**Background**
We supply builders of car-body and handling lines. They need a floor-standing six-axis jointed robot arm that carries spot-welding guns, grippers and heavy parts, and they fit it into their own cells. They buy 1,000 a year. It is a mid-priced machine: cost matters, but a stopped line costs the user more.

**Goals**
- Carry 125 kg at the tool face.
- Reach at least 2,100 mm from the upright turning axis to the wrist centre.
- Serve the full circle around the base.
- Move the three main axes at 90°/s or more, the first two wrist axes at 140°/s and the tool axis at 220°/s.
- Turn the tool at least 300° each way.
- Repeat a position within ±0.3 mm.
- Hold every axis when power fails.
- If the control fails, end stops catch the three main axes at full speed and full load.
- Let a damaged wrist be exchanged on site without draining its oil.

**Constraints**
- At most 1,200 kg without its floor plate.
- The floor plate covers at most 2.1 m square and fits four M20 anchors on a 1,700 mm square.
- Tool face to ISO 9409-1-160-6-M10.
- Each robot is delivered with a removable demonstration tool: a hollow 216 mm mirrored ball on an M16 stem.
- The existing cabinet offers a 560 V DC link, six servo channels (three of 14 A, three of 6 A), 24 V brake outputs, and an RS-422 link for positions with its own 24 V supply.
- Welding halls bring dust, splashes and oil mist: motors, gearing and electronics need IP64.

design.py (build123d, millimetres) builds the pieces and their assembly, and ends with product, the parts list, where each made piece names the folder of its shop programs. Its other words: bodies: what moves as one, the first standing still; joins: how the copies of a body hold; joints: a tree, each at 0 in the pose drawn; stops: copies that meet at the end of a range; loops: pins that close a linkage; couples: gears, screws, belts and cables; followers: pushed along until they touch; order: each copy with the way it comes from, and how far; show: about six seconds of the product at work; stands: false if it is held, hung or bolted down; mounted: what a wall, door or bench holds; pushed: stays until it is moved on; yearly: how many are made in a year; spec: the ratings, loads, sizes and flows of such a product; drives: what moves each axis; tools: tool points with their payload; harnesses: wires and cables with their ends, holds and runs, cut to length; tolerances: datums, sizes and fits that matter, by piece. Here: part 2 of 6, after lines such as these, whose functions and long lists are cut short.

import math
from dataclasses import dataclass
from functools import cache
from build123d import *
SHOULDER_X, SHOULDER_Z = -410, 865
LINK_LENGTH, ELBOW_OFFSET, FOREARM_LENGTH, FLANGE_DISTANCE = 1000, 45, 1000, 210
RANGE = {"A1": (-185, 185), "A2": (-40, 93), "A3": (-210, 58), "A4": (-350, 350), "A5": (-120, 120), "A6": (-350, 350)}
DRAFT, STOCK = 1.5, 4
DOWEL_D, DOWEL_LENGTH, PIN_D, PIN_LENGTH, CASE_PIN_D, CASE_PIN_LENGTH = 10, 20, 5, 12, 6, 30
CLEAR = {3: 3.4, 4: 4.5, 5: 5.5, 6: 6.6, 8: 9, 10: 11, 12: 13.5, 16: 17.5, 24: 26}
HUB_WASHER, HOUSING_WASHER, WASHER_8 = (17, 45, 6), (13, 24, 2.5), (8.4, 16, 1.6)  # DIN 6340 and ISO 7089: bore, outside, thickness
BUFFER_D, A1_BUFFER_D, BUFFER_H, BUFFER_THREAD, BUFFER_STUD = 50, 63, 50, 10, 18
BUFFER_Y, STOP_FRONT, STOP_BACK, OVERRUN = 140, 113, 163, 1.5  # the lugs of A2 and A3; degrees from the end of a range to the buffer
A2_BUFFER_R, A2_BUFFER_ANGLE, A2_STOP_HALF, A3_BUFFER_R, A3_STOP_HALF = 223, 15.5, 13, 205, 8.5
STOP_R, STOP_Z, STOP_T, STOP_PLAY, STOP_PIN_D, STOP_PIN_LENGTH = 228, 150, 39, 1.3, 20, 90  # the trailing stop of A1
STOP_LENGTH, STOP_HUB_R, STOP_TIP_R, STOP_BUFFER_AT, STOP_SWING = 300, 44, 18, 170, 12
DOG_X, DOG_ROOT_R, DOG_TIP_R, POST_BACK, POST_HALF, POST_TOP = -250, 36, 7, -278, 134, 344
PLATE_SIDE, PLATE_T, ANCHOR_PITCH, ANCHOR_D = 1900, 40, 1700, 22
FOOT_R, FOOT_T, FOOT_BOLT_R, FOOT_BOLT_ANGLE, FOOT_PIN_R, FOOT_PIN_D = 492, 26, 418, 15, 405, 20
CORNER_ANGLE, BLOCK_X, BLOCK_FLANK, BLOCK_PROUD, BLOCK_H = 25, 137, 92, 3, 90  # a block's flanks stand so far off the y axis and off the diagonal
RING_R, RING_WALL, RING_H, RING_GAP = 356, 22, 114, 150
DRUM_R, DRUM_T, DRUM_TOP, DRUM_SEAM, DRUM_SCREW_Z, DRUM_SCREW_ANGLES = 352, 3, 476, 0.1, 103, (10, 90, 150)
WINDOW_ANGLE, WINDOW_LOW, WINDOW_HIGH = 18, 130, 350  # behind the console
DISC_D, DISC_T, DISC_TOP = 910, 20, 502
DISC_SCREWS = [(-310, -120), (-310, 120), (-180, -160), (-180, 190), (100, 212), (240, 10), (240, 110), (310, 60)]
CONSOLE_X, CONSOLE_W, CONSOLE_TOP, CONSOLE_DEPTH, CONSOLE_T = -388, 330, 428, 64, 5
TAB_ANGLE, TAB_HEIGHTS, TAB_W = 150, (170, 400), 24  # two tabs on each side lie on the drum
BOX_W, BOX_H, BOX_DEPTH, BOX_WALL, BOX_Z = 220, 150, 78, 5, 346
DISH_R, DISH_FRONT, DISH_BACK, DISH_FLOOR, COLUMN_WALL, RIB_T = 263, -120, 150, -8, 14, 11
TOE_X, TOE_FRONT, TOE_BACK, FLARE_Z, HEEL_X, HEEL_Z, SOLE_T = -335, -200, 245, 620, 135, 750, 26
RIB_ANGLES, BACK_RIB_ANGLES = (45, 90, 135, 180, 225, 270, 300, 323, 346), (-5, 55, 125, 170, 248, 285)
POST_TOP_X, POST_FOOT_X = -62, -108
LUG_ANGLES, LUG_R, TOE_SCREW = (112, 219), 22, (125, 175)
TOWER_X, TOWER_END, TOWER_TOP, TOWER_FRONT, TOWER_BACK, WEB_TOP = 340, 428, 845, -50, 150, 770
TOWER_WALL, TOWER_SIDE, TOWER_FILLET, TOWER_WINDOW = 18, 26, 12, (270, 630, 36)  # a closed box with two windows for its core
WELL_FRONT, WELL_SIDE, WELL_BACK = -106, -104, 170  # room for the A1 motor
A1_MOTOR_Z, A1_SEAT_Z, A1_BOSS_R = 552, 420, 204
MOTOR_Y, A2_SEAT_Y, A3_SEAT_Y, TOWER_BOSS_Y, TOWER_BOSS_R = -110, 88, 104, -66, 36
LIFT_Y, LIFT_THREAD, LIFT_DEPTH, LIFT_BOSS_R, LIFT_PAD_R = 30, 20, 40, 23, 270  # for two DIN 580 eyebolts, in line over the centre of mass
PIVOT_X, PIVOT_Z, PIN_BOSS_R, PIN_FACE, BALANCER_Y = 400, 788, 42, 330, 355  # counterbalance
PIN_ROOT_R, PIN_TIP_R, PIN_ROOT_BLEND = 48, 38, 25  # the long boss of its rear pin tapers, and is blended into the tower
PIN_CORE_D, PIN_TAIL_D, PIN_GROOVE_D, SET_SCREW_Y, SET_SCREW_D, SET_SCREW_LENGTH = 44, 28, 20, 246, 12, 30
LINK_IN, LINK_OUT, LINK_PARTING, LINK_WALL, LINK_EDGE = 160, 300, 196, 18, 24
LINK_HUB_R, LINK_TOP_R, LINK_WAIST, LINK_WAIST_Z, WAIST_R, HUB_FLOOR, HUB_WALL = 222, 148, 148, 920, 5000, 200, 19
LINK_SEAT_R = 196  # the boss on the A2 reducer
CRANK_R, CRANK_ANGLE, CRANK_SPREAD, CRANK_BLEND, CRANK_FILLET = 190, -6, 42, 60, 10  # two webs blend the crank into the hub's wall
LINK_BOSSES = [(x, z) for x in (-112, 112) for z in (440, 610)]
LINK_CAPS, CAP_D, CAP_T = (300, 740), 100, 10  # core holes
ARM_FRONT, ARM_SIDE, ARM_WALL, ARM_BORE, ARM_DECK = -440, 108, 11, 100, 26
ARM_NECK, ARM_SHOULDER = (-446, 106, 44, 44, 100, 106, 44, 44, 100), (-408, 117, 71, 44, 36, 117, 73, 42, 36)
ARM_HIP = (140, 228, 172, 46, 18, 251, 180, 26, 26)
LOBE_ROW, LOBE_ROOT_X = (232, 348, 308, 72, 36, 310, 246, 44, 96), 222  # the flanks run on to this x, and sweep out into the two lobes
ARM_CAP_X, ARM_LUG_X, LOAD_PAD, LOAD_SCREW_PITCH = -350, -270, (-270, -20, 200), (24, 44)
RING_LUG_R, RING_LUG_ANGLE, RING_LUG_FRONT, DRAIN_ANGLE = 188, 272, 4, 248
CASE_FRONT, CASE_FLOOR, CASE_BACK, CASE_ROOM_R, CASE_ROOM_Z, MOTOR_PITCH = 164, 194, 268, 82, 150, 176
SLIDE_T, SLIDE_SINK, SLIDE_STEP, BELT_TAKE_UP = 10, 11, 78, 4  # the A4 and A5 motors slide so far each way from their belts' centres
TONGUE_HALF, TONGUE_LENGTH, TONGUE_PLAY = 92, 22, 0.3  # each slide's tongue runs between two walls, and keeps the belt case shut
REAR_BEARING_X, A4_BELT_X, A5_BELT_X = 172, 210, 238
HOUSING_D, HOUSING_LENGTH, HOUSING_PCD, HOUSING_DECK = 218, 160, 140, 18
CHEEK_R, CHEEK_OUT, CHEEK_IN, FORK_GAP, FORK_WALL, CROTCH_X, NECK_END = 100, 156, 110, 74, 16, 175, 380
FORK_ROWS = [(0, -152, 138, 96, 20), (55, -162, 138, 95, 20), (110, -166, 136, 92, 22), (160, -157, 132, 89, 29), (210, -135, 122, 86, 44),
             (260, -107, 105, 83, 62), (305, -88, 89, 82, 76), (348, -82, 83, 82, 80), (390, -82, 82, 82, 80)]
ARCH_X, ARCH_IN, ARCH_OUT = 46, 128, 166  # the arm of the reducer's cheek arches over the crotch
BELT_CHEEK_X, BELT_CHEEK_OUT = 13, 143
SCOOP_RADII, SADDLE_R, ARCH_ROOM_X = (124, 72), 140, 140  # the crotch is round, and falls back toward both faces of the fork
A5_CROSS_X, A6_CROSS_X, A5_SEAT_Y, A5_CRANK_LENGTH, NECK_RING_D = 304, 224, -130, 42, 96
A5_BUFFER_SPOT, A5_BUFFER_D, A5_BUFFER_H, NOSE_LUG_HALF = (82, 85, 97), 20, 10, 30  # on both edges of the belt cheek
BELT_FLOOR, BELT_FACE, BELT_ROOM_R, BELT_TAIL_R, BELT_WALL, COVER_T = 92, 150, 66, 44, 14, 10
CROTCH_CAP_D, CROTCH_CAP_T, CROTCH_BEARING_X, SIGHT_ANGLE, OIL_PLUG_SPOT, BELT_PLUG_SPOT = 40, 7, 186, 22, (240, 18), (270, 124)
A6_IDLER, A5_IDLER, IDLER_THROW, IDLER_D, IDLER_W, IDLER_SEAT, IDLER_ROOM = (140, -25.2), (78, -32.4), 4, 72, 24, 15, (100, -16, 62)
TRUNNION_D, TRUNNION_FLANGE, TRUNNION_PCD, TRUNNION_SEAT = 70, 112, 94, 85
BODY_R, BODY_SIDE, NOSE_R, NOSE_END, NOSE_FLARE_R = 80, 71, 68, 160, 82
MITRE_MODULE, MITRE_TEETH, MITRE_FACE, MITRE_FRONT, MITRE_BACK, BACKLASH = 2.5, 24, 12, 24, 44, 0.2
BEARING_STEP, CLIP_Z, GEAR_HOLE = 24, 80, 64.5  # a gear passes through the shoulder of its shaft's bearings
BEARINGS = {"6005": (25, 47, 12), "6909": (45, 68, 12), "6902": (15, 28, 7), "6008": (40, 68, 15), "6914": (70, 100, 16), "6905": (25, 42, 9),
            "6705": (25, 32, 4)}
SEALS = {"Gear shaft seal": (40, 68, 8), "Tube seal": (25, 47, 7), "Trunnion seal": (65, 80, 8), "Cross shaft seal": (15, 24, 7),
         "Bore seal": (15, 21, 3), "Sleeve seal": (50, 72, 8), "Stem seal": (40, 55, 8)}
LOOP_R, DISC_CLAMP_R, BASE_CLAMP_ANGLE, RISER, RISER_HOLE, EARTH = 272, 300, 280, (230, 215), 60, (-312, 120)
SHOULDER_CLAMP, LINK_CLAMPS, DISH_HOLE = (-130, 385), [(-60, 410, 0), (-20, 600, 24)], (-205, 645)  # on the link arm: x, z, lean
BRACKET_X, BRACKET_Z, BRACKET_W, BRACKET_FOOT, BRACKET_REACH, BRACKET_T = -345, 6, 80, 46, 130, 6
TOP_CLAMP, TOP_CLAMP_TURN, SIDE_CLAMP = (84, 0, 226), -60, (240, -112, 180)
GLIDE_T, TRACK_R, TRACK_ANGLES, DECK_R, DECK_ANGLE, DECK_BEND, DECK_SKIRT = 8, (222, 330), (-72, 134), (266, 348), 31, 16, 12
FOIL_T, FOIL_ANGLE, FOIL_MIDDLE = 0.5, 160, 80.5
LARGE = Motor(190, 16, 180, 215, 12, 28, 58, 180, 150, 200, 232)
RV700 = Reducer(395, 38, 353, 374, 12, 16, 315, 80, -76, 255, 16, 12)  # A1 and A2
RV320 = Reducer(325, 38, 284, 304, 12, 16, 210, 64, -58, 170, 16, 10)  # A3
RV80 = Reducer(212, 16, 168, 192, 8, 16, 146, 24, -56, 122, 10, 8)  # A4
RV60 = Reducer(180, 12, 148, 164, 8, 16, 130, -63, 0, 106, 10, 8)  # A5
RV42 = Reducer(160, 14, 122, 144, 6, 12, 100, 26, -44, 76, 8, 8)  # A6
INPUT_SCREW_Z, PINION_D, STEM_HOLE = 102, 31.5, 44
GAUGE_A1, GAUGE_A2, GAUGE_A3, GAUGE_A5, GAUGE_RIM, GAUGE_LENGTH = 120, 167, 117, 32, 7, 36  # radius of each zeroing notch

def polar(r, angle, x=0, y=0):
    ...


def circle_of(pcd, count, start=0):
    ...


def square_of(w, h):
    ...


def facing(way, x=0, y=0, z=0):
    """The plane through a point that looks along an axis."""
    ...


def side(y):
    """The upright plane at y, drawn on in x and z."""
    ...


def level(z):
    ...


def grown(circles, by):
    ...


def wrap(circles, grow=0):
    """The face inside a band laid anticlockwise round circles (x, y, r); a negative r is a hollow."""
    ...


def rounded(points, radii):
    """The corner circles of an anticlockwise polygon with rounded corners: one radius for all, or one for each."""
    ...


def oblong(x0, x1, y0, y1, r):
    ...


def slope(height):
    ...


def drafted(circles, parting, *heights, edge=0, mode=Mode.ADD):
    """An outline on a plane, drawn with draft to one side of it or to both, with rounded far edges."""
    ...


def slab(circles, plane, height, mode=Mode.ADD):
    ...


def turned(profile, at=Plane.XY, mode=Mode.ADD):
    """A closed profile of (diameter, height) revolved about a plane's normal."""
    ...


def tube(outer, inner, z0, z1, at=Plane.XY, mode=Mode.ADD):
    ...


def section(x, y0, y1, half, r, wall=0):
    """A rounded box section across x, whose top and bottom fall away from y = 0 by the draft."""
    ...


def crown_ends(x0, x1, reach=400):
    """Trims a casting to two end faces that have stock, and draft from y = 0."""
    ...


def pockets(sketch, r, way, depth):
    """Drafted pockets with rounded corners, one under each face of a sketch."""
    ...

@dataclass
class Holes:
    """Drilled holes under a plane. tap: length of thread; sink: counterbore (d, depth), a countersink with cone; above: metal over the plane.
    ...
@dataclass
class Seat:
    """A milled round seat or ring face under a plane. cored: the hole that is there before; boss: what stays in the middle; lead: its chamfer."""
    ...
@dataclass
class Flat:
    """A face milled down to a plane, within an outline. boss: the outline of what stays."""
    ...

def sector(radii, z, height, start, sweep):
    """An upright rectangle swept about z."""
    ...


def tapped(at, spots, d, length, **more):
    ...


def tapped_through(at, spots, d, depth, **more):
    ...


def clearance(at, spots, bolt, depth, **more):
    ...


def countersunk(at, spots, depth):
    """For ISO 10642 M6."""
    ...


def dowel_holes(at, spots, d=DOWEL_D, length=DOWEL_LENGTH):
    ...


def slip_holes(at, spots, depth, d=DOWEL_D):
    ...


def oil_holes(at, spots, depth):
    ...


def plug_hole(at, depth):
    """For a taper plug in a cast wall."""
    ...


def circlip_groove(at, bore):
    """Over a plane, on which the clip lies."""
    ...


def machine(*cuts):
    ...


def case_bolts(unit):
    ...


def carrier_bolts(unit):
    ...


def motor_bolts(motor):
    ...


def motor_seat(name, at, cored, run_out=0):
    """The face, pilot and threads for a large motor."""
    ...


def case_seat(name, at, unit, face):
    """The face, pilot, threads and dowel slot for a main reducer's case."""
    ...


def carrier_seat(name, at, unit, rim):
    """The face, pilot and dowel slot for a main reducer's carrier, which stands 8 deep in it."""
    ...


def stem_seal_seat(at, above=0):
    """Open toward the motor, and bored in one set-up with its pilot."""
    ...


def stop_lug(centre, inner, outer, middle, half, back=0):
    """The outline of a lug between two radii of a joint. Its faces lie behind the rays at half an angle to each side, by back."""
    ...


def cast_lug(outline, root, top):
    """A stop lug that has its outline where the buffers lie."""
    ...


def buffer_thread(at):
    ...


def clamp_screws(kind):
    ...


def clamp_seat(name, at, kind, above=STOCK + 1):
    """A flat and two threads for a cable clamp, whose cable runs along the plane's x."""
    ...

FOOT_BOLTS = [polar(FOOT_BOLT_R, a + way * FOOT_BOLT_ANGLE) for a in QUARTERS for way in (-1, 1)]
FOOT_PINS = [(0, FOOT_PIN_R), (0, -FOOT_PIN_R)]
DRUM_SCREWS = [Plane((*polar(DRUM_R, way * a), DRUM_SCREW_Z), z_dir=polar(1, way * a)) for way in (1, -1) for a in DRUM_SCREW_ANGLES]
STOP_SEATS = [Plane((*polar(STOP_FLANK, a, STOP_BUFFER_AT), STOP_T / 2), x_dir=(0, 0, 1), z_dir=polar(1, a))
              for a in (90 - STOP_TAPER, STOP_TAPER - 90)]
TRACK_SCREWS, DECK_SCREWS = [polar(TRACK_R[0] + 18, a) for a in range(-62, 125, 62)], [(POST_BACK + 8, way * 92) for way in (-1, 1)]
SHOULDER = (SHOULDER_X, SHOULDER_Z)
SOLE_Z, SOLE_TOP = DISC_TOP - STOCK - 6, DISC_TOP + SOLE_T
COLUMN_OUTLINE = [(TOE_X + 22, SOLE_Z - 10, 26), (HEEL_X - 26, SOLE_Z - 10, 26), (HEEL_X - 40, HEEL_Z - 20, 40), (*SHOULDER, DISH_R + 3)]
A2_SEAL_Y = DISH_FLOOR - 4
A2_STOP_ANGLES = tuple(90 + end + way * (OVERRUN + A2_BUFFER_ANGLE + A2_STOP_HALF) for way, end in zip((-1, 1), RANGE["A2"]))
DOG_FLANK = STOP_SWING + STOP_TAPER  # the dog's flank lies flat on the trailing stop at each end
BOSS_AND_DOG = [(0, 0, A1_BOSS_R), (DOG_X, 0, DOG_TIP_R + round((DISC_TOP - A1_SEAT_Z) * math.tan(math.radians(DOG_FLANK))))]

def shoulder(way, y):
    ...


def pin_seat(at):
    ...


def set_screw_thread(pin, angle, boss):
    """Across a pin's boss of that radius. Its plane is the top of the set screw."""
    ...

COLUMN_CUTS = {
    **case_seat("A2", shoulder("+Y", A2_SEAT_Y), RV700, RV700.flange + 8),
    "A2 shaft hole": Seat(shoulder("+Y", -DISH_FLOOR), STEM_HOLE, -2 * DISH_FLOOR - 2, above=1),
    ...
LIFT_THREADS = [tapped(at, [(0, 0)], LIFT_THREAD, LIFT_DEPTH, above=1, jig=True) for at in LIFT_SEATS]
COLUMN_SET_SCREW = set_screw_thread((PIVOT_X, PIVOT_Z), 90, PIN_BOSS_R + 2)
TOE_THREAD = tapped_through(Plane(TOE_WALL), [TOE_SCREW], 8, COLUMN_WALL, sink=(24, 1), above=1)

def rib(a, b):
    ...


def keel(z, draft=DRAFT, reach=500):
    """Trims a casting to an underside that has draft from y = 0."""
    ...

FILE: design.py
@cache
def column_outside():
    with BuildPart() as column:
        drafted(COLUMN_OUTLINE, side(0), -TOE_FRONT + 20, -TOE_BACK - 20)
        # the foot spreads to both sides
        flare = [(TOE_FRONT, 0), (TOE_BACK, 0), (TOE_BACK, DISC_TOP + 14), (DISH_BACK, FLARE_Z), (DISH_BACK, 1300), (DISH_FRONT, 1300),
                 (DISH_FRONT, SHOULDER_Z - 120), (TOE_FRONT, DISC_TOP + 14)]
        slab(rounded(flare, 24), facing("+X", -800), 1600, mode=Mode.INTERSECT)
        # the tower for the counterbalance
        with BuildPart():
            tower = [(HEEL_X - 60, SOLE_Z - 30), (TOWER_END - 2, SOLE_Z - 30), (TOWER_END + 28, TOWER_TOP), (TOWER_X + 16, TOWER_TOP),
                     (TOWER_X, WEB_TOP), (HEEL_X - 60, WEB_TOP - 20)]
            drafted(rounded(tower, 22), side(0), -TOWER_FRONT, -TOWER_BACK + 4, edge=6)
            drafted([(TOWER_X - 110, PIVOT_Z - 44, 10), (PIVOT_X, PIVOT_Z - 20, 27)], side(0), 12 - TOWER_FRONT, edge=4)
            drafted([(PIVOT_X, PIVOT_Z, TOWER_BOSS_R)], side(0), 2 - TOWER_BOSS_Y, edge=4)
            # the pin's boss rises from the tower by a radius, which runs out at the tower's edges
            with BuildPart():
                root, tip, foot = TOWER_BACK - 4, PIN_FACE + STOCK, PIN_ROOT_R + PIN_ROOT_BLEND
                with BuildSketch(level(PIVOT_Z).shift_origin((PIVOT_X, 0, PIVOT_Z))) as boss:
                    Polygon((0, root - 8), (foot + 24, root - 8), (foot, root), (PIN_ROOT_R, root), (PIN_TIP_R, tip), (0, tip), align=None)
                    fillet(boss.vertices().sort_by_distance((PIN_ROOT_R, root))[0], PIN_ROOT_BLEND)
                revolve(axis=Axis((PIVOT_X, 0, PIVOT_Z), (0, 1, 0)))
                drafted(rounded(tower, 22), side(0), -tip - 1, mode=Mode.INTERSECT)
        keel(SOLE_Z)
        # the boss that reaches down through the disc, and its dog for the trailing stop
        with BuildPart():
            turned([(0, A1_SEAT_Z - 20), (2 * A1_BOSS_R, A1_SEAT_Z - 20), (2 * A1_BOSS_R, DISC_TOP + 8), (A1_BOSS_R, SOLE_TOP - 6),
                    (0, SOLE_TOP - 6)])
            keel(A1_SEAT_Z - STOCK - 1.5, 1.1)
        with BuildPart():
            extrude(level(A1_SEAT_Z) * wrap([(0, 0, DOG_ROOT_R), (DOG_X, 0, DOG_TIP_R)]), DISC_TOP - A1_SEAT_Z, taper=-DOG_FLANK)
            keel(A1_SEAT_Z + 2)
        # the ribbed dish round the A2 motor, and the truss behind it
        with BuildSketch(side(TOE_FRONT)) as dish:
            add(wrap(COLUMN_OUTLINE, -COLUMN_WALL))
            with Locations((WELL_FRONT - RIB_T, SOLE_TOP)):
                Rectangle(700, 700, align=(Align.MAX, Align.MIN), mode=Mode.INTERSECT)
            with Locations(SHOULDER):
                RectangleRounded(LARGE.square + 2, LARGE.square + 2, 20, mode=Mode.SUBTRACT)
            add([rib(SHOULDER, polar(600, a, *SHOULDER)) for a in RIB_ANGLES], mode=Mode.SUBTRACT)
        # the back is open, with a ring for the reducer
        with BuildSketch(side(TOE_BACK)) as back:
            add(wrap(COLUMN_OUTLINE, -COLUMN_WALL))
            with Locations((WELL_FRONT - RIB_T, SOLE_TOP)):
                Rectangle(700, 700, align=(Align.MAX, Align.MIN), mode=Mode.INTERSECT)
            add(wrap([(SHOULDER_X + 1, SHOULDER_Z, RV700.flange / 2 - 2)]), mode=Mode.SUBTRACT)
            add([rib(SHOULDER, polar(600, a, *SHOULDER)) for a in BACK_RIB_ANGLES + A2_STOP_ANGLES], mode=Mode.SUBTRACT)
        # lugs on the barrel
        for a in LUG_ANGLES:
            drafted([(*polar(DISH_R + 1, a, *SHOULDER), LUG_R)], side(0), 7, -DISH_BACK + 4, edge=6)
        drafted([(*SHOULDER, DISH_R + 6 - COLUMN_WALL)], side(TOE_BACK), TOE_BACK - A2_SEAT_Y - STOCK, edge=4, mode=Mode.SUBTRACT)
        drafted([(*SHOULDER, RV700.spigot / 2 - 3)], side(A2_SEAT_Y + 10), A2_SEAT_Y + 10 + DISH_FLOOR, edge=8, mode=Mode.SUBTRACT)
        drafted(oblong(SHOULDER_X - 107, SHOULDER_X + 107, SHOULDER_Z - 107, SHOULDER_Z + 107, 16), side(TOE_FRONT), TOE_FRONT - MOTOR_Y + STOCK,
                mode=Mode.SUBTRACT)
        drafted([(*SHOULDER, 84)], side(MOTOR_Y - 10), MOTOR_Y - 10 - DISH_FLOOR, edge=8, mode=Mode.SUBTRACT)
        drafted([(*SHOULDER, 40)], side(0), STOCK - A2_SEAL_Y)
        for triangle in ([(POST_FOOT_X, SOLE_TOP + 20), (HEEL_X - 20, HEEL_Z - 10), (POST_TOP_X, SHOULDER_Z + 30)],
                         [(POST_FOOT_X + 8, SOLE_TOP + 8), (HEEL_X - 18, SOLE_TOP + 8), (HEEL_X - 18, HEEL_Z - 26)]):
            drafted(rounded(triangle, 8), side(TOE_FRONT), TOE_FRONT - WELL_SIDE + 7, edge=3, mode=Mode.SUBTRACT)
        pockets(dish.sketch, 8, Vector(0, 1, 0), DISH_FLOOR - TOE_FRONT)
        pockets(back.sketch, 12, Vector(0, -1, 0), TOE_BACK + DISH_FLOOR)
        # the stops of A2 between ring and rim, and the boss for an eyebolt
        with BuildPart():
            for a in A2_STOP_ANGLES:
                cast_lug(stop_lug(SHOULDER, RV700.pcd / 2, DISH_R - 5, a, A2_STOP_HALF, BUFFER_H / 2), 0, STOP_BACK)
            drafted([(*SHOULDER, RV700.flange / 2 + 9.5)], side(TOE_BACK), TOE_BACK - A2_SEAT_Y - STOCK, mode=Mode.SUBTRACT)
        drafted(oblong(-LIFT_BOSS_R, LIFT_BOSS_R, RV700.pcd / 2, LIFT_PAD_R, 3), shoulder("-Y", 0), -LIFT_Y - LIFT_BOSS_R)
    return column.part


@cache
def column_cores():
    """The well of the A1 motor, the room of its reducer and the hollow of the tower."""
    with BuildPart() as core:
        pad, top, room = A1_MOTOR_Z + STOCK, 1060, RV700.spigot - 8
        well, blended = (oblong(WELL_FRONT, HEEL_X - 16, pad, top, r) for r in (6, 20))
        drafted([well[0], *blended[1:]], side(0), -WELL_SIDE, -WELL_BACK - 10)
        front, roof, head = HEEL_X + 2, WEB_TOP - TOWER_WALL - 2, TOWER_TOP - TOWER_WALL
        hollow = [(front, SOLE_TOP), (TOWER_END + 2 - TOWER_WALL, SOLE_TOP), (TOWER_END + 26 - TOWER_WALL, head), (TOWER_X + 12 + TOWER_WALL, head),
                  (TOWER_X + TOWER_WALL, roof), (front, roof - 16)]
        drafted(rounded(hollow, 24), side(0), -TOWER_FRONT - TOWER_SIDE, 4 + TOWER_SIDE - TOWER_BACK, edge=TOWER_FILLET)
        drafted([TOWER_WINDOW], side(0), -TOE_BACK)
        tube(2 * TOWER_WINDOW[2], 0, HEEL_X - 30, HEEL_X + 20, facing("+X", z=TOWER_WINDOW[1], y=46))
        turned([(0, 0), (PIN_CORE_D, 0), (PIN_CORE_D, PIN_FACE - 76), (34, PIN_FACE - 66), (34, PIN_FACE + 50), (0, PIN_FACE + 50)],
               facing("+Y", PIVOT_X, 0, PIVOT_Z))
        slab(oblong(LIFT_Y - LIFT_BOSS_R, LIFT_Y + LIFT_BOSS_R, PIVOT_Z - 6, top, 18), facing("+X", TOWER_X), 130, Mode.SUBTRACT)
        drafted(oblong(WELL_FRONT + 2, HEEL_X - 18, SOLE_TOP + 2, top - 10, 12), side(WELL_BACK), WELL_BACK - TOE_BACK - 30)
        turned([(0, A1_SEAT_Z - 80), (room, A1_SEAT_Z - 70), (room, DISC_TOP - 4), (room - 8, DISC_TOP), (170, DISC_TOP), (140, A1_MOTOR_Z - 28),
                (60, A1_MOTOR_Z - 28), (60, pad + 10), (0, pad + 10)])
    return [core.part]


def make_column():
    with BuildPart() as column:
        add(column_outside())
        add(column_cores(), mode=Mode.SUBTRACT)
        machine(*COLUMN_CUTS.values(), *LIFT_THREADS, TOE_THREAD, COLUMN_SET_SCREW)
    return column.part


# ================================================================ link arm: about A2, the elbow along +z
CRANK = polar(CRANK_R, CRANK_ANGLE)
LINK_OUTLINE = [(0, 0, LINK_HUB_R), (LINK_WAIST + WAIST_R, LINK_WAIST_Z, -WAIST_R), (0, LINK_LENGTH, LINK_TOP_R),
                (-LINK_WAIST - WAIST_R, LINK_WAIST_Z, -WAIST_R)]
# the buffer lugs: centre of the joint, radius and middle angle of the lug, the angle to the ray square to each buffer,
# and how far its seat lies behind that
A3_STOP_ANGLE, A3_SWEEP = 90 - sum(RANGE["A3"]) / 2, RANGE["A3"][1] - RANGE["A3"][0]
BUFFER_LUGS = [((0, 0), A2_BUFFER_R, 90, A2_BUFFER_ANGLE, BUFFER_H / 2),
               ((0, LINK_LENGTH), A3_BUFFER_R, 270, 180 - A3_SWEEP / 2 - A3_STOP_HALF - OVERRUN, BUFFER_H)]


def buffer_seat(centre, r, angle, way, back):
    (x, z), (u, v) = polar(-way * back, angle + 90, *polar(r, angle, *centre)), polar(way, angle + 90)
    return Plane((x, BUFFER_Y, z), z_dir=(u, -slope(1), v))


LINK_BUFFERS = [buffer_thread(buffer_seat(centre, r, middle + way * half, way, back))
                for centre, r, middle, half, back in BUFFER_LUGS for way in (-1, 1)]
HUB_TURN = (0, -CRANK_ANGLE, 0)  # the crank lies midway between two of the hub's screws
LINK_SKIN, HUB_T, WASHER_SEAT = LINK_IN + 8, HUB_FLOOR - LINK_IN - 8, (HUB_WASHER[1] + 2, 0)
LINK_CLAMP_SEATS = [Plane((x, LINK_OUT + 4, z), x_dir=(0, 0, 1), z_dir=(0, 1, 0)).rotated((0, lean, 0)) for x, z, lean in LINK_CLAMPS]
LINK_GAUGES = tapped_through(facing("+Y", y=HUB_FLOOR + 3), [(0, -GAUGE_A2), (0, -LINK_LENGTH - GAUGE_A3)], 12, HUB_T + 11, above=2)
LINK_SET_SCREW = set_screw_thread(CRANK, CRANK_ANGLE, PIN_BOSS_R + CRANK_FILLET + 3)
LINK_CUTS = {
    **carrier_seat("A2", side(LINK_IN).rotated(HUB_TURN), RV700, 2 * LINK_SEAT_R - 16),
    **carrier_seat("A3", facing("-Y", 0, LINK_IN, LINK_LENGTH), RV320, 2 * LINK_TOP_R),
    "load threads": tapped(side(LINK_SKIN - 8), LINK_BOSSES, 8, 14),
    **pin_seat(facing("+Y", CRANK[0], PIN_FACE, CRANK[1])),
    **{f"cap seat {k + 1}": Seat(facing("+Y", 0, LINK_OUT, z), CAP_D, CAP_T, above=1, cored=CAP_D - 14, lead=0.8) for k, z in enumerate(LINK_CAPS)},
    **clamp_seat("lower clamp", LINK_CLAMP_SEATS[0], "Conduit"),
    **clamp_seat("upper clamp", LINK_CLAMP_SEATS[1], "Conduit"),
    "A2 screw holes": clearance(facing("+Y", y=HUB_FLOOR).rotated(HUB_TURN), carrier_bolts(RV700), 16, HUB_T, sink=WASHER_SEAT, above=6),
    "A3 screw holes": clearance(facing("+Y", 0, HUB_FLOOR, LINK_LENGTH), carrier_bolts(RV320), 16, HUB_T, sink=WASHER_SEAT, above=STOCK),
    "oil holes": oil_holes(facing("+Y", y=HUB_FLOOR + 1), [(0, 0), (0, -LINK_LENGTH)], HUB_T + 1),
}


@cache
def link_arm_outside():
    with BuildPart() as link:
        parting = side(LINK_PARTING)
        drafted(LINK_OUTLINE, parting, LINK_PARTING - LINK_SKIN, LINK_PARTING - LINK_OUT, edge=LINK_EDGE)
        for z, seat in ((0, LINK_SEAT_R), (LINK_LENGTH, LINK_TOP_R)):
            at = facing("+Y", z=z)
            turned([(0, LINK_IN - STOCK), (2 * seat - 30, LINK_IN - STOCK), (2 * seat - 12, LINK_PARTING - 4), (0, LINK_PARTING - 4)], at)
        # the crank of the counterbalance rises from a broad foot by a radius
        crank, root = facing("+Y", CRANK[0], LINK_OUT, CRANK[1]), PIN_BOSS_R + CRANK_FILLET
        drafted([(*CRANK, root + 4)], parting, 12, LINK_PARTING - PIN_FACE - STOCK, edge=6)
        with BuildSketch(Plane(crank.origin, z_dir=(0, 0, 1))) as neck:
            add(wrap(rounded([(PIN_BOSS_R, 0), (2 * root, 0), (2 * root, root), (PIN_BOSS_R - slope(root), root)], CRANK_FILLET)))
        revolve(neck.sketch, Axis(crank.origin, crank.z_dir), mode=Mode.SUBTRACT)
        room = LINK_HUB_R - HUB_WALL
        before, after = ((*polar(room - CRANK_BLEND + 0.1, CRANK_ANGLE + way * CRANK_SPREAD), CRANK_BLEND) for way in (-1, 1))
        for outline in ([(0, 0, room), before, (*CRANK, -PIN_BOSS_R - 2), after], [(0, LINK_LENGTH, LINK_TOP_R - HUB_WALL)]):
            drafted(outline, side(LINK_OUT + CRANK_FILLET), LINK_OUT + CRANK_FILLET - HUB_FLOOR - 3, edge=6, mode=Mode.SUBTRACT)
        for spot in LINK_BOSSES:
            drafted([(*spot, 13)], side(LINK_SKIN + 4), 12, edge=2)
        with BuildPart():
            for centre, r, middle, half, back in BUFFER_LUGS:
                cast_lug(stop_lug(centre, r - BUFFER_D / 2, r + BUFFER_D / 2, middle, half, back), LINK_SKIN + 8, STOP_FRONT)
            drafted([(0, 0, RV700.flange / 2 + 3.5)], side(STOP_FRONT), STOP_FRONT - LINK_PARTING, mode=Mode.SUBTRACT)
        for at in LINK_CLAMP_SEATS:
            drafted(oblong(-19, 19, -43, 43, 8), at.offset(-8), 11)
    return link.part


@cache
def link_arm_cores():
    with BuildPart() as core:
        inside = grown(LINK_OUTLINE, -LINK_WALL)
        drafted(inside, side(LINK_PARTING), LINK_PARTING - LINK_SKIN - LINK_WALL, LINK_PARTING - LINK_OUT + LINK_WALL, edge=LINK_EDGE - LINK_WALL)
        for z, r in ((0, LINK_HUB_R), (LINK_LENGTH, LINK_TOP_R)):
            tube(2 * r - 4, 0, LINK_IN, LINK_OUT, facing("+Y", z=z), Mode.SUBTRACT)
        for z in LINK_CAPS:
            drafted([(0, z, CAP_D / 2 - 5)], side(LINK_OUT - 30), -90)
    with BuildPart() as crank:
        turned([(0, HUB_FLOOR - 6), (PIN_CORE_D, HUB_FLOOR), (PIN_CORE_D, PIN_FACE - 76), (34, PIN_FACE - 66), (34, PIN_FACE + 50),
                (0, PIN_FACE + 50)], facing("+Y", CRANK[0], 0, CRANK[1]))
    return [core.part, crank.part]


def make_link_arm():
    with BuildPart() as link:
        add(link_arm_outside())
        add(link_arm_cores(), mode=Mode.SUBTRACT)
        machine(*LINK_CUTS.values(), LINK_GAUGES, *LINK_BUFFERS, LINK_SET_SCREW)
    return link.part


# ================================================================ forearm: on the A4 line over A3, the wrist toward -x
ELBOW = (0, -ELBOW_OFFSET)
CASE_ROOM = [(0, way * CASE_ROOM_Z, CASE_ROOM_R) for way in (-1, 1)]
TUB_FLOOR, TUB_Y, A3_RING_R = A3_SEAT_Y + RV320.back - 4, 26, RV320.flange / 2 + 3.5
RIM_R, LOBE_TOP, LOBE_BOTTOM = (ARM_SIDE + CASE_ROOM_R) / 2, LOBE_ROW[1], -LOBE_ROW[5]
PLATE_SCREWS, PLATE_DOWELS = square_of(2 * RIM_R, 2 * SLIDE_STEP - 36), [(RIM_R, 30), (-RIM_R, -30)]
SLIDE_SCREWS = [(-RIM_R, -46), (RIM_R, -46), (0, RIM_R)]
# each motor stands so that its belt runs over its shaft
MOTOR_ROW = {"A4": MOTOR_PITCH, "A5": -MOTOR_PITCH}
SLIDE_X = {"A4": CASE_BACK - SLIDE_SINK, "A5": CASE_BACK}
SLIDE_SEATS = {axis: Plane((SLIDE_X[axis], 0, z), x_dir=(0, z, 0), z_dir=(1, 0, 0)) for axis, z in MOTOR_ROW.items()}
POCKET_END, POCKET_HALF = SLIDE_STEP - MOTOR_PITCH, TONGUE_HALF + TONGUE_PLAY

TONGUE_END = POCKET_END + BELT_TAKE_UP + 2
SLIDE_SIDE = [(TONGUE_HALF - 6, TONGUE_END + 6, 6), (TONGUE_HALF + 1, TONGUE_END + TONGUE_LENGTH - 1, -1),
              (ARM_SIDE - 6, TONGUE_END + TONGUE_LENGTH + 6, 6)]
SLIDE_OUTLINE = [*((-x, y, r) for x, y, r in SLIDE_SIDE[::-1]), *SLIDE_SIDE, (0, BELT_TAKE_UP, ARM_SIDE)]
LOAD_SEAT, RING_LUG = facing("+Z", *LOAD_PAD), polar(RING_LUG_R, RING_LUG_ANGLE, *ELBOW)
HOUSING_SCREWS, HOUSING_DOWEL = circle_of(HOUSING_PCD, 8, 22.5), [(HOUSING_PCD / 2, 0)]
BRACKET_SEAT = facing("+Y", BRACKET_X, ARM_SIDE + 8, BRACKET_Z)
BRACKET_SCREWS = [(way * 24, BRACKET_FOOT - 14) for way in (-1, 1)]
TOP_CLAMP_SEAT, SIDE_CLAMP_SEAT = Plane(TOP_CLAMP, x_dir=polar(1, TOP_CLAMP_TURN)), facing("-Y", *SIDE_CLAMP)


def elbow(way, y):
    return facing(way, 0, y, -ELBOW_OFFSET)


def arm_section(row, wall=0):
    """The forearm's section across x; both ridges fall away from y = 0 by the draft."""
    points, radii = [], []
    for way, (height, flank, ridge, r) in ((1, row[1:5]), (-1, row[5:])):
        half = [(ARM_SIDE, flank), (ridge, height - slope(ridge))]
        points += [(way * y, way * z) for y, z in (*half, (0, height), *((-y, z) for y, z in half[::-1]))]
        radii += [r] * 5
    return facing("+X", row[0]) * wrap(rounded(points, radii), -wall)


def arm_row(x):
    """A row on the straight flanks between shoulder and hip."""
    share = (x - ARM_SHOULDER[0]) / (ARM_HIP[0] - ARM_SHOULDER[0])
    return [a + (b - a) * share for a, b in zip(ARM_SHOULDER, ARM_HIP)]


def lobe_row(share):
    """A row on the parabola that leaves the flanks at the hip and ends at the lobes' rim."""
    return [(1 - share) ** 2 * a + 2 * share * (1 - share) * b + share**2 * c for a, b, c in zip(ARM_HIP, arm_row(LOBE_ROOT_X), LOBE_ROW)]


FOREARM_CUTS = {
    **case_seat("A3", elbow("+Y", A3_SEAT_Y), RV320, RV320.flange + 12),
    "A3 shaft hole": Seat(elbow("+Y", TUB_FLOOR), STEM_HOLE, TUB_FLOOR - TUB_Y + 1, above=1),
    "bracket flat": Flat(BRACKET_SEAT, oblong(-48, 48, -8, BRACKET_FOOT + 8, 11), STOCK + 1),
    "bracket threads": tapped(BRACKET_SEAT, BRACKET_SCREWS, 6, 12),
    **motor_seat("A3", elbow("-Y", MOTOR_Y), 156),
    "A3 seal seat": stem_seal_seat(elbow("-Y", TUB_Y), 1),
    "cap seat": Seat(facing("-Y", ARM_CAP_X, -ARM_SIDE), CAP_D, CAP_T - 2, above=2, cored=CAP_D - 14, lead=0.8),
    **clamp_seat("side clamp", SIDE_CLAMP_SEAT, "Lead"),
    "top clamp flat": Flat(facing("+Z", *TOP_CLAMP), oblong(-38, 38, -34, 34, 11), STOCK + 1),
    "top clamp threads": tapped(TOP_CLAMP_SEAT, clamp_screws("Cable"), 6, 14),
    "load pad": Flat(LOAD_SEAT, oblong(-42, 42, -44, 44, 11), 10),
    "load threads": tapped(LOAD_SEAT, square_of(*LOAD_SCREW_PITCH), 8, 16),
    "wrist face": Seat(facing("-X", ARM_FRONT), 240, above=STOCK + 3, cored=ARM_BORE - 12),
    "wrist pilot": Seat(facing("-X", ARM_FRONT), ARM_BORE, 8, cored=ARM_BORE - 12, lead=0.8),
    "wrist threads": tapped_through(facing("-X", ARM_FRONT), HOUSING_SCREWS, 12, ARM_DECK + 1),
    "wrist dowel": dowel_holes(facing("-X", ARM_FRONT), HOUSING_DOWEL),
    "plate face": Flat(facing("+X", CASE_BACK), oblong(-ARM_SIDE - 4, ARM_SIDE + 4, LOBE_BOTTOM - 4, LOBE_TOP + 4, 40), STOCK + 3),
    "A4 slide face": Flat(SLIDE_SEATS["A4"], oblong(-ARM_SIDE - 11, ARM_SIDE + 11, POCKET_END + TONGUE_LENGTH, LOBE_TOP - MOTOR_PITCH + 4, 11),
                          SLIDE_SINK),
    "A4 tongue pocket": Flat(SLIDE_SEATS["A4"], oblong(-POCKET_HALF, POCKET_HALF, POCKET_END, POCKET_END + TONGUE_LENGTH + 8, 6.5), SLIDE_SINK),
    **{f"{axis} slide threads": tapped(at, SLIDE_SCREWS, 8, 21) for axis, at in SLIDE_SEATS.items()},
    "shaft bearing seat": Seat(facing("+X", CASE_FLOOR), 68, CASE_FLOOR - REAR_BEARING_X, above=1, cored=56, lead=0.8),
    "shaft circlip groove": circlip_groove(facing("+X", REAR_BEARING_X + BEARINGS["6008"][2]), 68),
    "plate threads": tapped(facing("+X", CASE_BACK), PLATE_SCREWS, 8, 18),
    "plate dowels": dowel_holes(facing("+X", CASE_BACK), PLATE_DOWELS),
}
DRAIN_WAY = Vector(polar(1, DRAIN_ANGLE)).rotate(Axis.X, 90)
A3_DRAIN = Holes(Plane((0, TUB_FLOOR + 20, -ELBOW_OFFSET), z_dir=DRAIN_WAY).offset(A3_RING_R - 2), [(0, 0)], 16, 30, tap=14, fine=1.5, above=2,
                 jig=True)
FOREARM_JIG_HOLES = [A3_DRAIN, tapped(side(-RING_LUG_FRONT), [RING_LUG], 12, 24, above=1, jig=True)]


@cache
def forearm_outside():
    with BuildPart() as arm:
        # the lower edge runs straight past the A3 ring into the lower lobe
        loft([arm_section(row) for row in (ARM_NECK, ARM_SHOULDER, ARM_HIP)], ruled=True)
        loft([arm_section(lobe_row(k / 6)) for k in range(7)])
        extrude(arm_section(LOBE_ROW), CASE_BACK - LOBE_ROW[0] + 10, dir=(1, 0, 0))
        crown_ends(ARM_FRONT, CASE_BACK)
        # the ring for the A3 reducer with its lugs, and the pad for its motor
        with BuildPart():
            drafted([(*ELBOW, A3_RING_R)], side(0), -A3_SEAT_Y - STOCK - 2)
            drafted([(*polar(RING_LUG_R - 46, RING_LUG_ANGLE, *ELBOW), 40), (*RING_LUG, 24)], side(0), RING_LUG_FRONT, -A3_SEAT_Y + 4, edge=3)
            cast_lug(stop_lug(ELBOW, A3_BUFFER_R - 26, A3_BUFFER_R + 28, A3_STOP_ANGLE, A3_STOP_HALF), ARM_SIDE - 6, STOP_BACK)
            drafted(oblong(-98, 98, -ELBOW_OFFSET - 98, -ELBOW_OFFSET + 98, 16), side(-ARM_SIDE + 12), -MOTOR_Y + STOCK - ARM_SIDE + 12)
            # the lug for a supplementary load, and pads for the harness
            drafted(rounded([(ARM_LUG_X - 140, 98), (ARM_LUG_X + 50, 126), (ARM_LUG_X + 24, 208), (ARM_LUG_X - 22, 206)], 14), side(0), 56, -16,
                    edge=8)
            drafted(oblong(-44, 44, -4, BRACKET_FOOT + 4, 8), BRACKET_SEAT.offset(-14), 17)
            drafted(oblong(-19, 19, -35, 35, 8), SIDE_CLAMP_SEAT.offset(-10), 13)
            drafted(oblong(TOP_CLAMP[0] - 33, TOP_CLAMP[0] + 33, TOP_CLAMP[2] - 24, TOP_CLAMP[2] + 4, 3), side(0), 27, -27)
    return arm.part


@cache
def forearm_cores():
    with BuildPart() as core:
        loft([arm_section(arm_row(x), ARM_WALL) for x in (ARM_FRONT, CASE_FLOOR)], ruled=True)
        slab(oblong(ARM_FRONT + ARM_DECK, CASE_FRONT, -300, 300, 10), side(200), 400, mode=Mode.INTERSECT)
        # the tub of the reducer, and metal for the motor's screws, behind the stop lug and under the top clamp
        with BuildPart(mode=Mode.SUBTRACT):
            turned([(0, TUB_Y), (RV320.spigot + 10, TUB_Y), (RV320.flange + 8, 62), (RV320.flange + 8, 130), (0, 130)], elbow("+Y", 0))
            for x, z in motor_bolts(LARGE):
                drafted([(x, z - ELBOW_OFFSET, 16)], side(MOTOR_Y), -40, edge=5)
            drafted([(*polar(A3_BUFFER_R - 8, A3_STOP_ANGLE, *ELBOW), 56)], side(ARM_SIDE), 28, edge=8)
            drafted(oblong(TOP_CLAMP[0] - 33, TOP_CLAMP[0] + 33, TOP_CLAMP[2] - 25, TOP_CLAMP[2], 3), side(0), 22, -22)
        # the load lug is hollow
        slab(rounded([(ARM_LUG_X - 112, 98), (ARM_LUG_X + 36, 120), (ARM_LUG_X + 20, 172), (ARM_LUG_X - 32, 172)], 8), side(2), 44)
        with BuildPart() as prints:
            slab(CASE_ROOM, facing("+X", CASE_FLOOR), 170)
            fillet(prints.faces().sort_by(Axis.X)[0].edges(), 5)
            tube(60, 0, CASE_FRONT - 20, CASE_BACK, Plane.YZ)
            tube(ARM_BORE - 8, 0, ARM_FRONT - 90, ARM_FRONT + 40, Plane.YZ)
            crown_ends(ARM_FRONT - 70, CASE_BACK + 60)
            drafted([(*ELBOW, 81)], side(-60), 120)
            drafted([(ARM_CAP_X, 0, CAP_D / 2 - 5)], side(-60), 110)
    with BuildPart() as tub:
        drafted([(*ELBOW, RV320.spigot / 2 - 3)], side(A3_SEAT_Y + STOCK), A3_SEAT_Y + STOCK - TUB_FLOOR, -50, edge=4)
    return [core.part, tub.part]


def make_forearm():
    with BuildPart() as arm:
        add(forearm_outside())
        add(forearm_cores(), mode=Mode.SUBTRACT)
        machine(*FOREARM_CUTS.values(), *FOREARM_JIG_HOLES)
    return arm.part


# ================================================================ wrist fork and tilting body: about the wrist centre, A5 along y
BELT_ROOM = [(0, 0, BELT_ROOM_R), IDLER_ROOM, (A5_CROSS_X, 0, BELT_TAIL_R)]  # as seen on the cover
BELT_CASE = grown(BELT_ROOM, BELT_WALL)
COVER_R, TAIL_R = BELT_ROOM_R + BELT_WALL / 2, BELT_TAIL_R + BELT_WALL / 2
BULGE = Vector(IDLER_ROOM[0], IDLER_ROOM[1] - IDLER_ROOM[2] - BELT_WALL / 2)
COVER_FLANK = [*((A5_CROSS_X * k / 3, COVER_R + (TAIL_R - COVER_R) * k / 3) for k in range(4)),
               (0, -COVER_R), (BULGE.X, BULGE.Y), ((BULGE.X + A5_CROSS_X) / 2, (BULGE.Y - TAIL_R) / 2), (A5_CROSS_X, -TAIL_R)]
COVER_SCREWS = [*COVER_FLANK, polar(COVER_R, 150), polar(COVER_R, 210), (A5_CROSS_X + TAIL_R, 0)]
COVER_PINS = [(-COVER_R, 0), polar(TAIL_R, 45, A5_CROSS_X)]
CROTCH_SHOULDER = CROTCH_BEARING_X + BEARINGS["6902"][2]
A6_IDLER_SCREW, A5_IDLER_SCREW = polar(-IDLER_THROW, 0, *A6_IDLER), polar(IDLER_THROW, 0, *A5_IDLER)


def gear_shaft_bore(name, at):
    """The bore for a pair of 6909 bearings, their circlip and the shaft seal, on a plane through the mitre gear's apex."""
    return {f"{name} bearing bore": Seat(at.offset(BELT_FLOOR), 68, BELT_FLOOR - MITRE_BACK, lead=0.8),
            f"{name} gear hole": Seat(at.offset(MITRE_BACK), GEAR_HOLE, 7),
            f"{name} circlip groove": circlip_groove(at.offset(CLIP_Z), 68)}


FORK_CUTS = {
    "cover face": Flat(facing("+Y", y=BELT_FACE), grown(BELT_CASE, 4), STOCK + 1),
    "belt floor": Flat(facing("+Y", y=BELT_FLOOR), grown(BELT_ROOM, -5), STOCK),
    "trunnion recess": Seat(facing("+Y", y=BELT_FLOOR), TRUNNION_FLANGE + 2, BELT_FLOOR - TRUNNION_SEAT),
    "trunnion seat": Seat(facing("+Y", y=TRUNNION_SEAT), TRUNNION_D + 2, TRUNNION_SEAT - FORK_GAP + 1, lead=0.8),
    **gear_shaft_bore("A5", facing("+Y", A5_CROSS_X)),
    **gear_shaft_bore("A6", facing("+Y", A6_CROSS_X)),
    "trunnion threads": tapped_through(facing("+Y", y=TRUNNION_SEAT), circle_of(TRUNNION_PCD, 6, 30), 6, TRUNNION_SEAT - FORK_GAP),
    "idler threads": tapped_through(facing("+Y", y=BELT_FLOOR), [A6_IDLER_SCREW, A5_IDLER_SCREW], 8, BELT_FLOOR - FORK_GAP + 12),
    "cover threads": tapped(facing("+Y", y=BELT_FACE), COVER_SCREWS, 5, 14),
    "cover pins": dowel_holes(facing("+Y", y=BELT_FACE), COVER_PINS, PIN_D, PIN_LENGTH),
    "A5 flange recess": Seat(side(A5_SEAT_Y), RV60.flange + 2, above=ARCH_OUT + A5_SEAT_Y + 1, cored=RV60.spigot - 14),
    "A5 case pilot": Seat(side(A5_SEAT_Y), RV60.spigot, -A5_SEAT_Y - CHEEK_IN + 1, cored=RV60.spigot - 14, lead=0.8),
    "A5 case threads": tapped_through(side(A5_SEAT_Y), case_bolts(RV60), 8, -A5_SEAT_Y - CHEEK_IN + 2),
    "A5 case pin": dowel_holes(side(A5_SEAT_Y), [(RV60.pcd / 2, 0)], CASE_PIN_D, 24),
    "neck face": Seat(facing("+X", NECK_END), 180, above=STOCK + 3, cored=86),
    "A4 carrier pilot": Seat(facing("+X", NECK_END), RV80.carrier, 4, cored=86, lead=0.8),
    "neck ring seat": Seat(facing("+X", NECK_END - 4), NECK_RING_D, NECK_END - 4 - A5_CROSS_X - MITRE_BACK, cored=86, lead=0.8),
    "A4 carrier threads": tapped(facing("+X", NECK_END - 4), carrier_bolts(RV80), 10, 23),
    "A4 carrier dowel": dowel_holes(facing("+X", NECK_END - 4), [(RV80.out_pcd / 2, 0)]),
    "crotch spot face": Seat(facing("-X", CROTCH_X), CROTCH_CAP_D + 10, above=6),
    "crotch cap seat": Seat(facing("-X", CROTCH_X), CROTCH_CAP_D, CROTCH_CAP_T, lead=0.5),
    "crotch bearing seat": Seat(facing("-X", CROTCH_X + CROTCH_CAP_T), 28, CROTCH_SHOULDER - CROTCH_X - CROTCH_CAP_T, lead=0.5),
    "crotch shaft hole": Seat(facing("-X", CROTCH_SHOULDER), 24.5, 4.5),
    "crotch circlip groove": circlip_groove(facing("-X", CROTCH_BEARING_X), 28),
}

A5_BUFFERS = [tapped(Plane((*A5_BUFFER_SPOT[:2], way * A5_BUFFER_SPOT[2]), z_dir=(0, slope(1), way)), [(0, 0)], 8, 16, above=1, jig=True)
              for way in (1, -1)]
# the A6 mitre pair's backlash and tooth contact are tried through a capped hole in the crotch
SADDLE_X, SIGHT_SPOT = CROTCH_X + SADDLE_R, polar(-SADDLE_R, SIGHT_ANGLE)
SIGHT_HOLE = Holes(Plane((SADDLE_X + SIGHT_SPOT[0], 0, SIGHT_SPOT[1]), z_dir=(SIGHT_SPOT[0], 0, SIGHT_SPOT[1])), [(0, 0)], CROTCH_CAP_D,
                   FORK_WALL + 3, through=True, above=4, jig=True)
# filler and drain of the gear room, and a hole to try the long belt's tension through
FORK_PLUGS = [*(plug_hole(facing(way, *OIL_PLUG_SPOT, z), 22) for way, z in (("+Z", 83), ("-Z", -83))),
              plug_hole(facing("-Z", *BELT_PLUG_SPOT, -61), 20)]


def scoop(grow=0, mode=Mode.ADD):
    """The gap between the cheeks, swung about the saddle's axis."""
    corners = [(-300, -ARCH_IN), (CROTCH_X, -ARCH_IN), (CROTCH_X, FORK_GAP), (-300, FORK_GAP)]
    axis = Axis((SADDLE_X, 0, 0), (0, 1, 0))
    revolve(wrap(rounded(corners, [10, *SCOOP_RADII, 10]), grow).rotate(axis, -80), axis, 160, mode=mode)


@cache
def fork_outside():
    with BuildPart() as fork:
        loft([section(*row) for row in FORK_ROWS])
        crown_ends(-CHEEK_R, NECK_END)
        drafted([(0, 0, CHEEK_R + 3)], side(0), CHEEK_OUT, edge=7)
        drafted([(BELT_CHEEK_X, 0, CHEEK_R + 1)], side(0), -BELT_CHEEK_OUT, edge=7)
        x, y, z = A5_BUFFER_SPOT
        drafted(grown(oblong(x - 15, x + 15, -z, z, 4), slope(y - FORK_GAP + 4)), side(FORK_GAP - 4), -A5_BUFFER_D - 9)
        drafted(grown(BELT_CASE, slope(BELT_FACE)), facing("+Y"), BELT_FACE + STOCK)
        drafted(BELT_ROOM, facing("+Y", y=BELT_FACE + STOCK + 1), BELT_FLOOR + 2 - BELT_FACE - STOCK, edge=3, mode=Mode.SUBTRACT)
    return fork.part


@cache
def fork_cores():
    with BuildPart() as core:
        with BuildPart():
            scoop()
            drafted(oblong(-140, 230, -140, 140, 12), side(0), 140, -140, mode=Mode.INTERSECT)
            tube(2 * CHEEK_R + 4, 0, CHEEK_IN, CHEEK_OUT, side(0), Mode.SUBTRACT)
            drafted(oblong(-160, ARCH_X, -160, 160, 4), side(CHEEK_OUT), CHEEK_IN - CHEEK_OUT, mode=Mode.SUBTRACT)
        drafted([(0, 0, RV60.spigot / 2 - 3)], side(6 - CHEEK_IN), 96)
        # the gear room in the neck, with one long boss for both cross shafts
        with BuildPart():
            loft([section(*row, FORK_WALL) for row in FORK_ROWS])
            front, back, top = CROTCH_X + FORK_WALL - 1, NECK_END - 38, BELT_FLOOR - 20
            room = [(ARCH_ROOM_X, -CHEEK_OUT), (back, -CHEEK_OUT), (back, top), (front, top), (front, 0), (ARCH_ROOM_X, 0)]
            slab(rounded(room, 6), level(-100), 200, mode=Mode.INTERSECT)
            scoop(FORK_WALL, Mode.SUBTRACT)
            slab([(x, 0, 43) for x in (A6_CROSS_X - 8, A5_CROSS_X + 12)], side(BELT_FLOOR), BELT_FLOOR - 39, mode=Mode.SUBTRACT)
            for x in (A6_CROSS_X, A5_CROSS_X):
                drafted([(x, 0, 30)], side(30), 40 - BELT_FLOOR, edge=5)
            tube(40, 0, CROTCH_X, CROTCH_SHOULDER + 3, Plane.YZ, Mode.SUBTRACT)
        turned([(0, 330), (76, 330), (NECK_RING_D - 6, 344), (NECK_RING_D - 6, NECK_END + 90), (0, NECK_END + 93)], Plane.YZ)
    return [core.part]


def make_fork():
    with BuildPart() as fork:
        add(fork_outside())
        add(fork_cores(), mode=Mode.SUBTRACT)
        machine(*FORK_CUTS.values(), SIGHT_HOLE, *A5_BUFFERS, *FORK_PLUGS)
    return fork.part


TILTING_BODY_CUTS = {
    "A5 carrier pilot": Seat(side(-BODY_SIDE), RV60.carrier, 4, above=STOCK, lead=0.8),
    "reducer side": Seat(side(-BODY_SIDE), 2 * BODY_R + 6, above=STOCK + 1, cored=RV60.carrier - 4),
    "A5 carrier threads": tapped(side(4 - BODY_SIDE), carrier_bolts(RV60), 10, 20),
    "A5 carrier dowel": dowel_holes(side(4 - BODY_SIDE), [(RV60.out_pcd / 2, 0)]),
    "shaft seal seat": Seat(side(4 - BODY_SIDE), SEALS["Cross shaft seal"][1], 8, lead=0.8),
    "shaft hole": Holes(side(12 - BODY_SIDE), [(0, 0)], 18, 16, through=True),
    "trunnion side": Seat(facing("+Y", y=BODY_SIDE), 2 * BODY_R + 6, above=STOCK + 1, cored=66),
    "trunnion bearing seat": Seat(facing("+Y", y=BODY_SIDE), 100, 16, cored=66, lead=0.8),
    "inner ring relief": Seat(facing("+Y", y=BODY_SIDE - 16), 92, 2, cored=66),
    "trunnion seal seat": Seat(facing("+Y", y=BODY_SIDE - 18), *SEALS["Trunnion seal"][1:], cored=66, lead=0.8),
    "nose face": Seat(facing("-X", -NOSE_END), 180, above=STOCK + 3, cored=108),
    "A6 case pilot": Seat(facing("-X", -NOSE_END), RV42.spigot, 14, cored=108, lead=0.8),
    "nose floor": Seat(facing("-X", -BELT_FLOOR), 84, above=STOCK),
    **gear_shaft_bore("A6", facing("-X")),
    "A6 case threads": tapped(facing("-X", -NOSE_END), case_bolts(RV42), 6, 13),
}
A6_GAUGE = tapped_through(facing("+Z", -NOSE_END - RV42.back - GAUGE_RIM, 0, NOSE_R), [(0, 0)], 12, 13, above=1)
BODY_PLUGS = [plug_hole(facing(way, z=z), BODY_R - 34) for way, z in (("+Z", BODY_R - 1), ("-Z", 1 - BODY_R))]  # filler and drain


@cache
def tilting_body_outside():
    with BuildPart() as body:
        turned([(0, 0), (2 * NOSE_R, 0), (2 * NOSE_R, NOSE_END - 29), (2 * NOSE_FLARE_R, NOSE_END - 20), (2 * NOSE_FLARE_R, NOSE_END + 10),
                (0, NOSE_END + 10)], facing("-X"))
        crown_ends(-NOSE_END, BODY_R)
        drafted([(0, 0, BODY_R)], side(0), BODY_SIDE + STOCK, -BODY_SIDE - STOCK)
        # a wedge on the side of the nose lies flat on one of the fork's buffers at each end of A5
        (_, y, z), end = A5_BUFFER_SPOT, math.radians(180 - RANGE["A5"][1] - OVERRUN)
        tip = -(z + A5_BUFFER_H) / math.sin(end)
        flank = [(tip - NOSE_LUG_HALF / math.tan(end), NOSE_LUG_HALF), (4 - NOSE_END, NOSE_LUG_HALF)]
        drafted(grown(rounded([(tip, 0), *flank, *((u, -v) for u, v in flank[::-1])], 3), slope(y)), side(0), -y - A5_BUFFER_D / 2 - 1)
    return body.part


@cache
def tilting_body_cores():
    with BuildPart() as gears:
        drafted(oblong(-40, 40, -38, 38, 16), side(0), 44, -40, edge=5)
        drafted([(0, 0, 36)], side(30), -BODY_SIDE - 20)
    with BuildPart() as nose:
        room = RV42.spigot - 8
        turned([(0, BELT_FLOOR + 3), (room - 8, BELT_FLOOR + 3), (room, BELT_FLOOR + 7), (room, NOSE_END + 60), (0, NOSE_END + 64)], facing("-X"))
    return [gears.part, nose.part]


def make_tilting_body():
    with BuildPart() as body:
        add(tilting_body_outside())
        add(tilting_body_cores(), mode=Mode.SUBTRACT)
        machine(*TILTING_BODY_CUTS.values(), A6_GAUGE, *BODY_PLUGS)
    return body.part


# ================================================================ plate and sheet
PLATE_OUTLINE = oblong(-PLATE_SIDE / 2, PLATE_SIDE / 2, -PLATE_SIDE / 2, PLATE_SIDE / 2, 10)
PLATE_CUTS = {
    "anchor holes": Holes(level(PLATE_T), square_of(ANCHOR_PITCH, ANCHOR_PITCH), ANCHOR_D, PLATE_T, through=True),
    "foot threads": tapped_through(level(PLATE_T), FOOT_BOLTS, 24, PLATE_T),
    "locating holes": Holes(level(PLATE_T), FOOT_PINS, FOOT_PIN_D, 25, ream=True, jig=True),
}


def flat_piece(outline, thickness, cuts):
    with BuildPart() as piece:
        slab(outline, Plane.XY, thickness)
        machine(*cuts.values())
    return piece.part


def make_floor_plate():
    return flat_piece(PLATE_OUTLINE, PLATE_T, PLATE_CUTS)


STOP_OUTLINE = [(0, 0, STOP_HUB_R), (STOP_LENGTH, 0, STOP_TIP_R)]
STOP_CUTS = {"pivot hole": slip_holes(level(STOP_T), [(0, 0)], STOP_T, STOP_PIN_D),
             **{f"buffer thread {k + 1}": buffer_thread(at) for k, at in enumerate(STOP_SEATS)}}


def make_trailing_stop():
    return flat_piece(STOP_OUTLINE, STOP_T, STOP_CUTS)


DISC_HOLE = grown(BOSS_AND_DOG, 6)
DISC_CLAMP = Plane(polar(DISC_CLAMP_R, BASE_CLAMP_ANGLE - 180), x_dir=polar(1, BASE_CLAMP_ANGLE + 90), z_dir=(0, 0, -1))
SHOULDER_CLAMP_SEAT = facing("+Z", *SHOULDER_CLAMP, DISC_T)
DISC_CUTS = {
    "screw holes": clearance(facing("-Z"), [(x, -y) for x, y in DISC_SCREWS], 10, DISC_T, sink=(18, 9.5)),
    "loop clamp threads": tapped(DISC_CLAMP, clamp_screws("Drum"), 6, 14),
    "shoulder clamp threads": tapped_through(facing("-Z", *SHOULDER_CLAMP), clamp_screws("Conduit"), 6, DISC_T),
}


def make_disc():
    with BuildPart() as disc:
        with BuildSketch():
            Circle(DISC_D / 2)
            add(wrap(DISC_HOLE), mode=Mode.SUBTRACT)
            with Locations(RISER):
                Circle(RISER_HOLE / 2, mode=Mode.SUBTRACT)
        extrude(amount=DISC_T)
        machine(*DISC_CUTS.values())
    return disc.part


TAB_THREADS = {way: tapped_through(Plane((*polar(DRUM_R + DRUM_T, way * TAB_ANGLE), 0), x_dir=(0, 0, 1), z_dir=polar(1, way * TAB_ANGLE)),
                                   [(z, 0) for z in TAB_HEIGHTS], 6, DRUM_T + 0.1) for way in (1, -1)}


def make_far_drum_half():
    with BuildPart() as half:
        sector((DRUM_R, DRUM_R + DRUM_T), BLOCK_H + 1, DRUM_TOP - BLOCK_H - 1, DRUM_SEAM, 180 - 2 * DRUM_SEAM)
        with BuildSketch(Plane.XZ.rotated((0, 0, 180 - WINDOW_ANGLE))):
            with Locations((DRUM_R - 5, WINDOW_LOW)):
                Rectangle(10, WINDOW_HIGH - WINDOW_LOW, align=Align.MIN)
        revolve(axis=Axis.Z, revolution_arc=WINDOW_ANGLE, mode=Mode.SUBTRACT)
        with Locations(*DRUM_SCREWS[:3]):
            Cylinder(CLEAR[6] / 2, 10, mode=Mode.SUBTRACT)
        machine(TAB_THREADS[1])
    return half.part


def make_near_drum_half():
    with BuildPart() as half:
        mirror(make_far_drum_half(), Plane.XZ)
    return half.part


TRACK_HOLES = countersunk(level(GLIDE_T), TRACK_SCREWS, GLIDE_T)
DECK_HOLES = countersunk(level(GLIDE_T), DECK_SCREWS, GLIDE_T)


def make_glide_track():
    with BuildPart() as track:
        sector(TRACK_R, 0, GLIDE_T, TRACK_ANGLES[0], TRACK_ANGLES[1] - TRACK_ANGLES[0])
        machine(TRACK_HOLES)
    return track.part


def make_glide_deck():  # both ends are rolled down over the post's edges
    with BuildPart() as deck:
        with BuildSketch(Plane.YZ.rotated((0, 0, 180 + DECK_ANGLE)).offset(DECK_R[0])):
            with Locations((0, -DECK_BEND)):
                Circle(DECK_BEND + GLIDE_T)
                Circle(DECK_BEND, mode=Mode.SUBTRACT)
                Rectangle(2 * DECK_BEND, 2 * DECK_BEND, align=Align.MIN, mode=Mode.INTERSECT)
            with Locations((DECK_BEND, -DECK_BEND)):
                Rectangle(GLIDE_T, DECK_SKIRT, align=(Align.MIN, Align.MAX))
        extrude(amount=DECK_R[1] - DECK_R[0])
        mirror(about=Plane.XZ)
        sector(DECK_R, 0, GLIDE_T, 180 - DECK_ANGLE, 2 * DECK_ANGLE)
        machine(DECK_HOLES)
    return deck.part


def make_glide_foil():
    with BuildPart() as foil:
        sector((DRUM_R - FOIL_T, DRUM_R), RING_H + 2, DRUM_TOP - RING_H - 4, -FOIL_ANGLE / 2, FOIL_ANGLE)
        # punched at both ends for the tips of the tab screws, so that it suits either half
        for way in (-1, 1):
            for z in TAB_HEIGHTS:
                tube(10, 0, DRUM_R - 5, DRUM_R, Plane((0, 0, z), z_dir=polar(1, way * (TAB_ANGLE - FOIL_MIDDLE))), Mode.SUBTRACT)
    return foil.part

# the console is a tray: its web lies in x and y, outside down, with y up the robot
CONSOLE_H, CONSOLE_MID = CONSOLE_TOP - BLOCK_H, (CONSOLE_TOP + BLOCK_H) / 2
CONSOLE_CORNER, CONSOLE_CLEAR_R = 2 * CONSOLE_T + 2, DRUM_R + DRUM_T + 2
CONSOLE_PLANE = facing("+X", CONSOLE_X, 0, CONSOLE_MID)
BOX_SCREWS, LID_SCREWS = square_of(BOX_W - 32, 60), square_of(BOX_W - 26, BOX_H - 26)
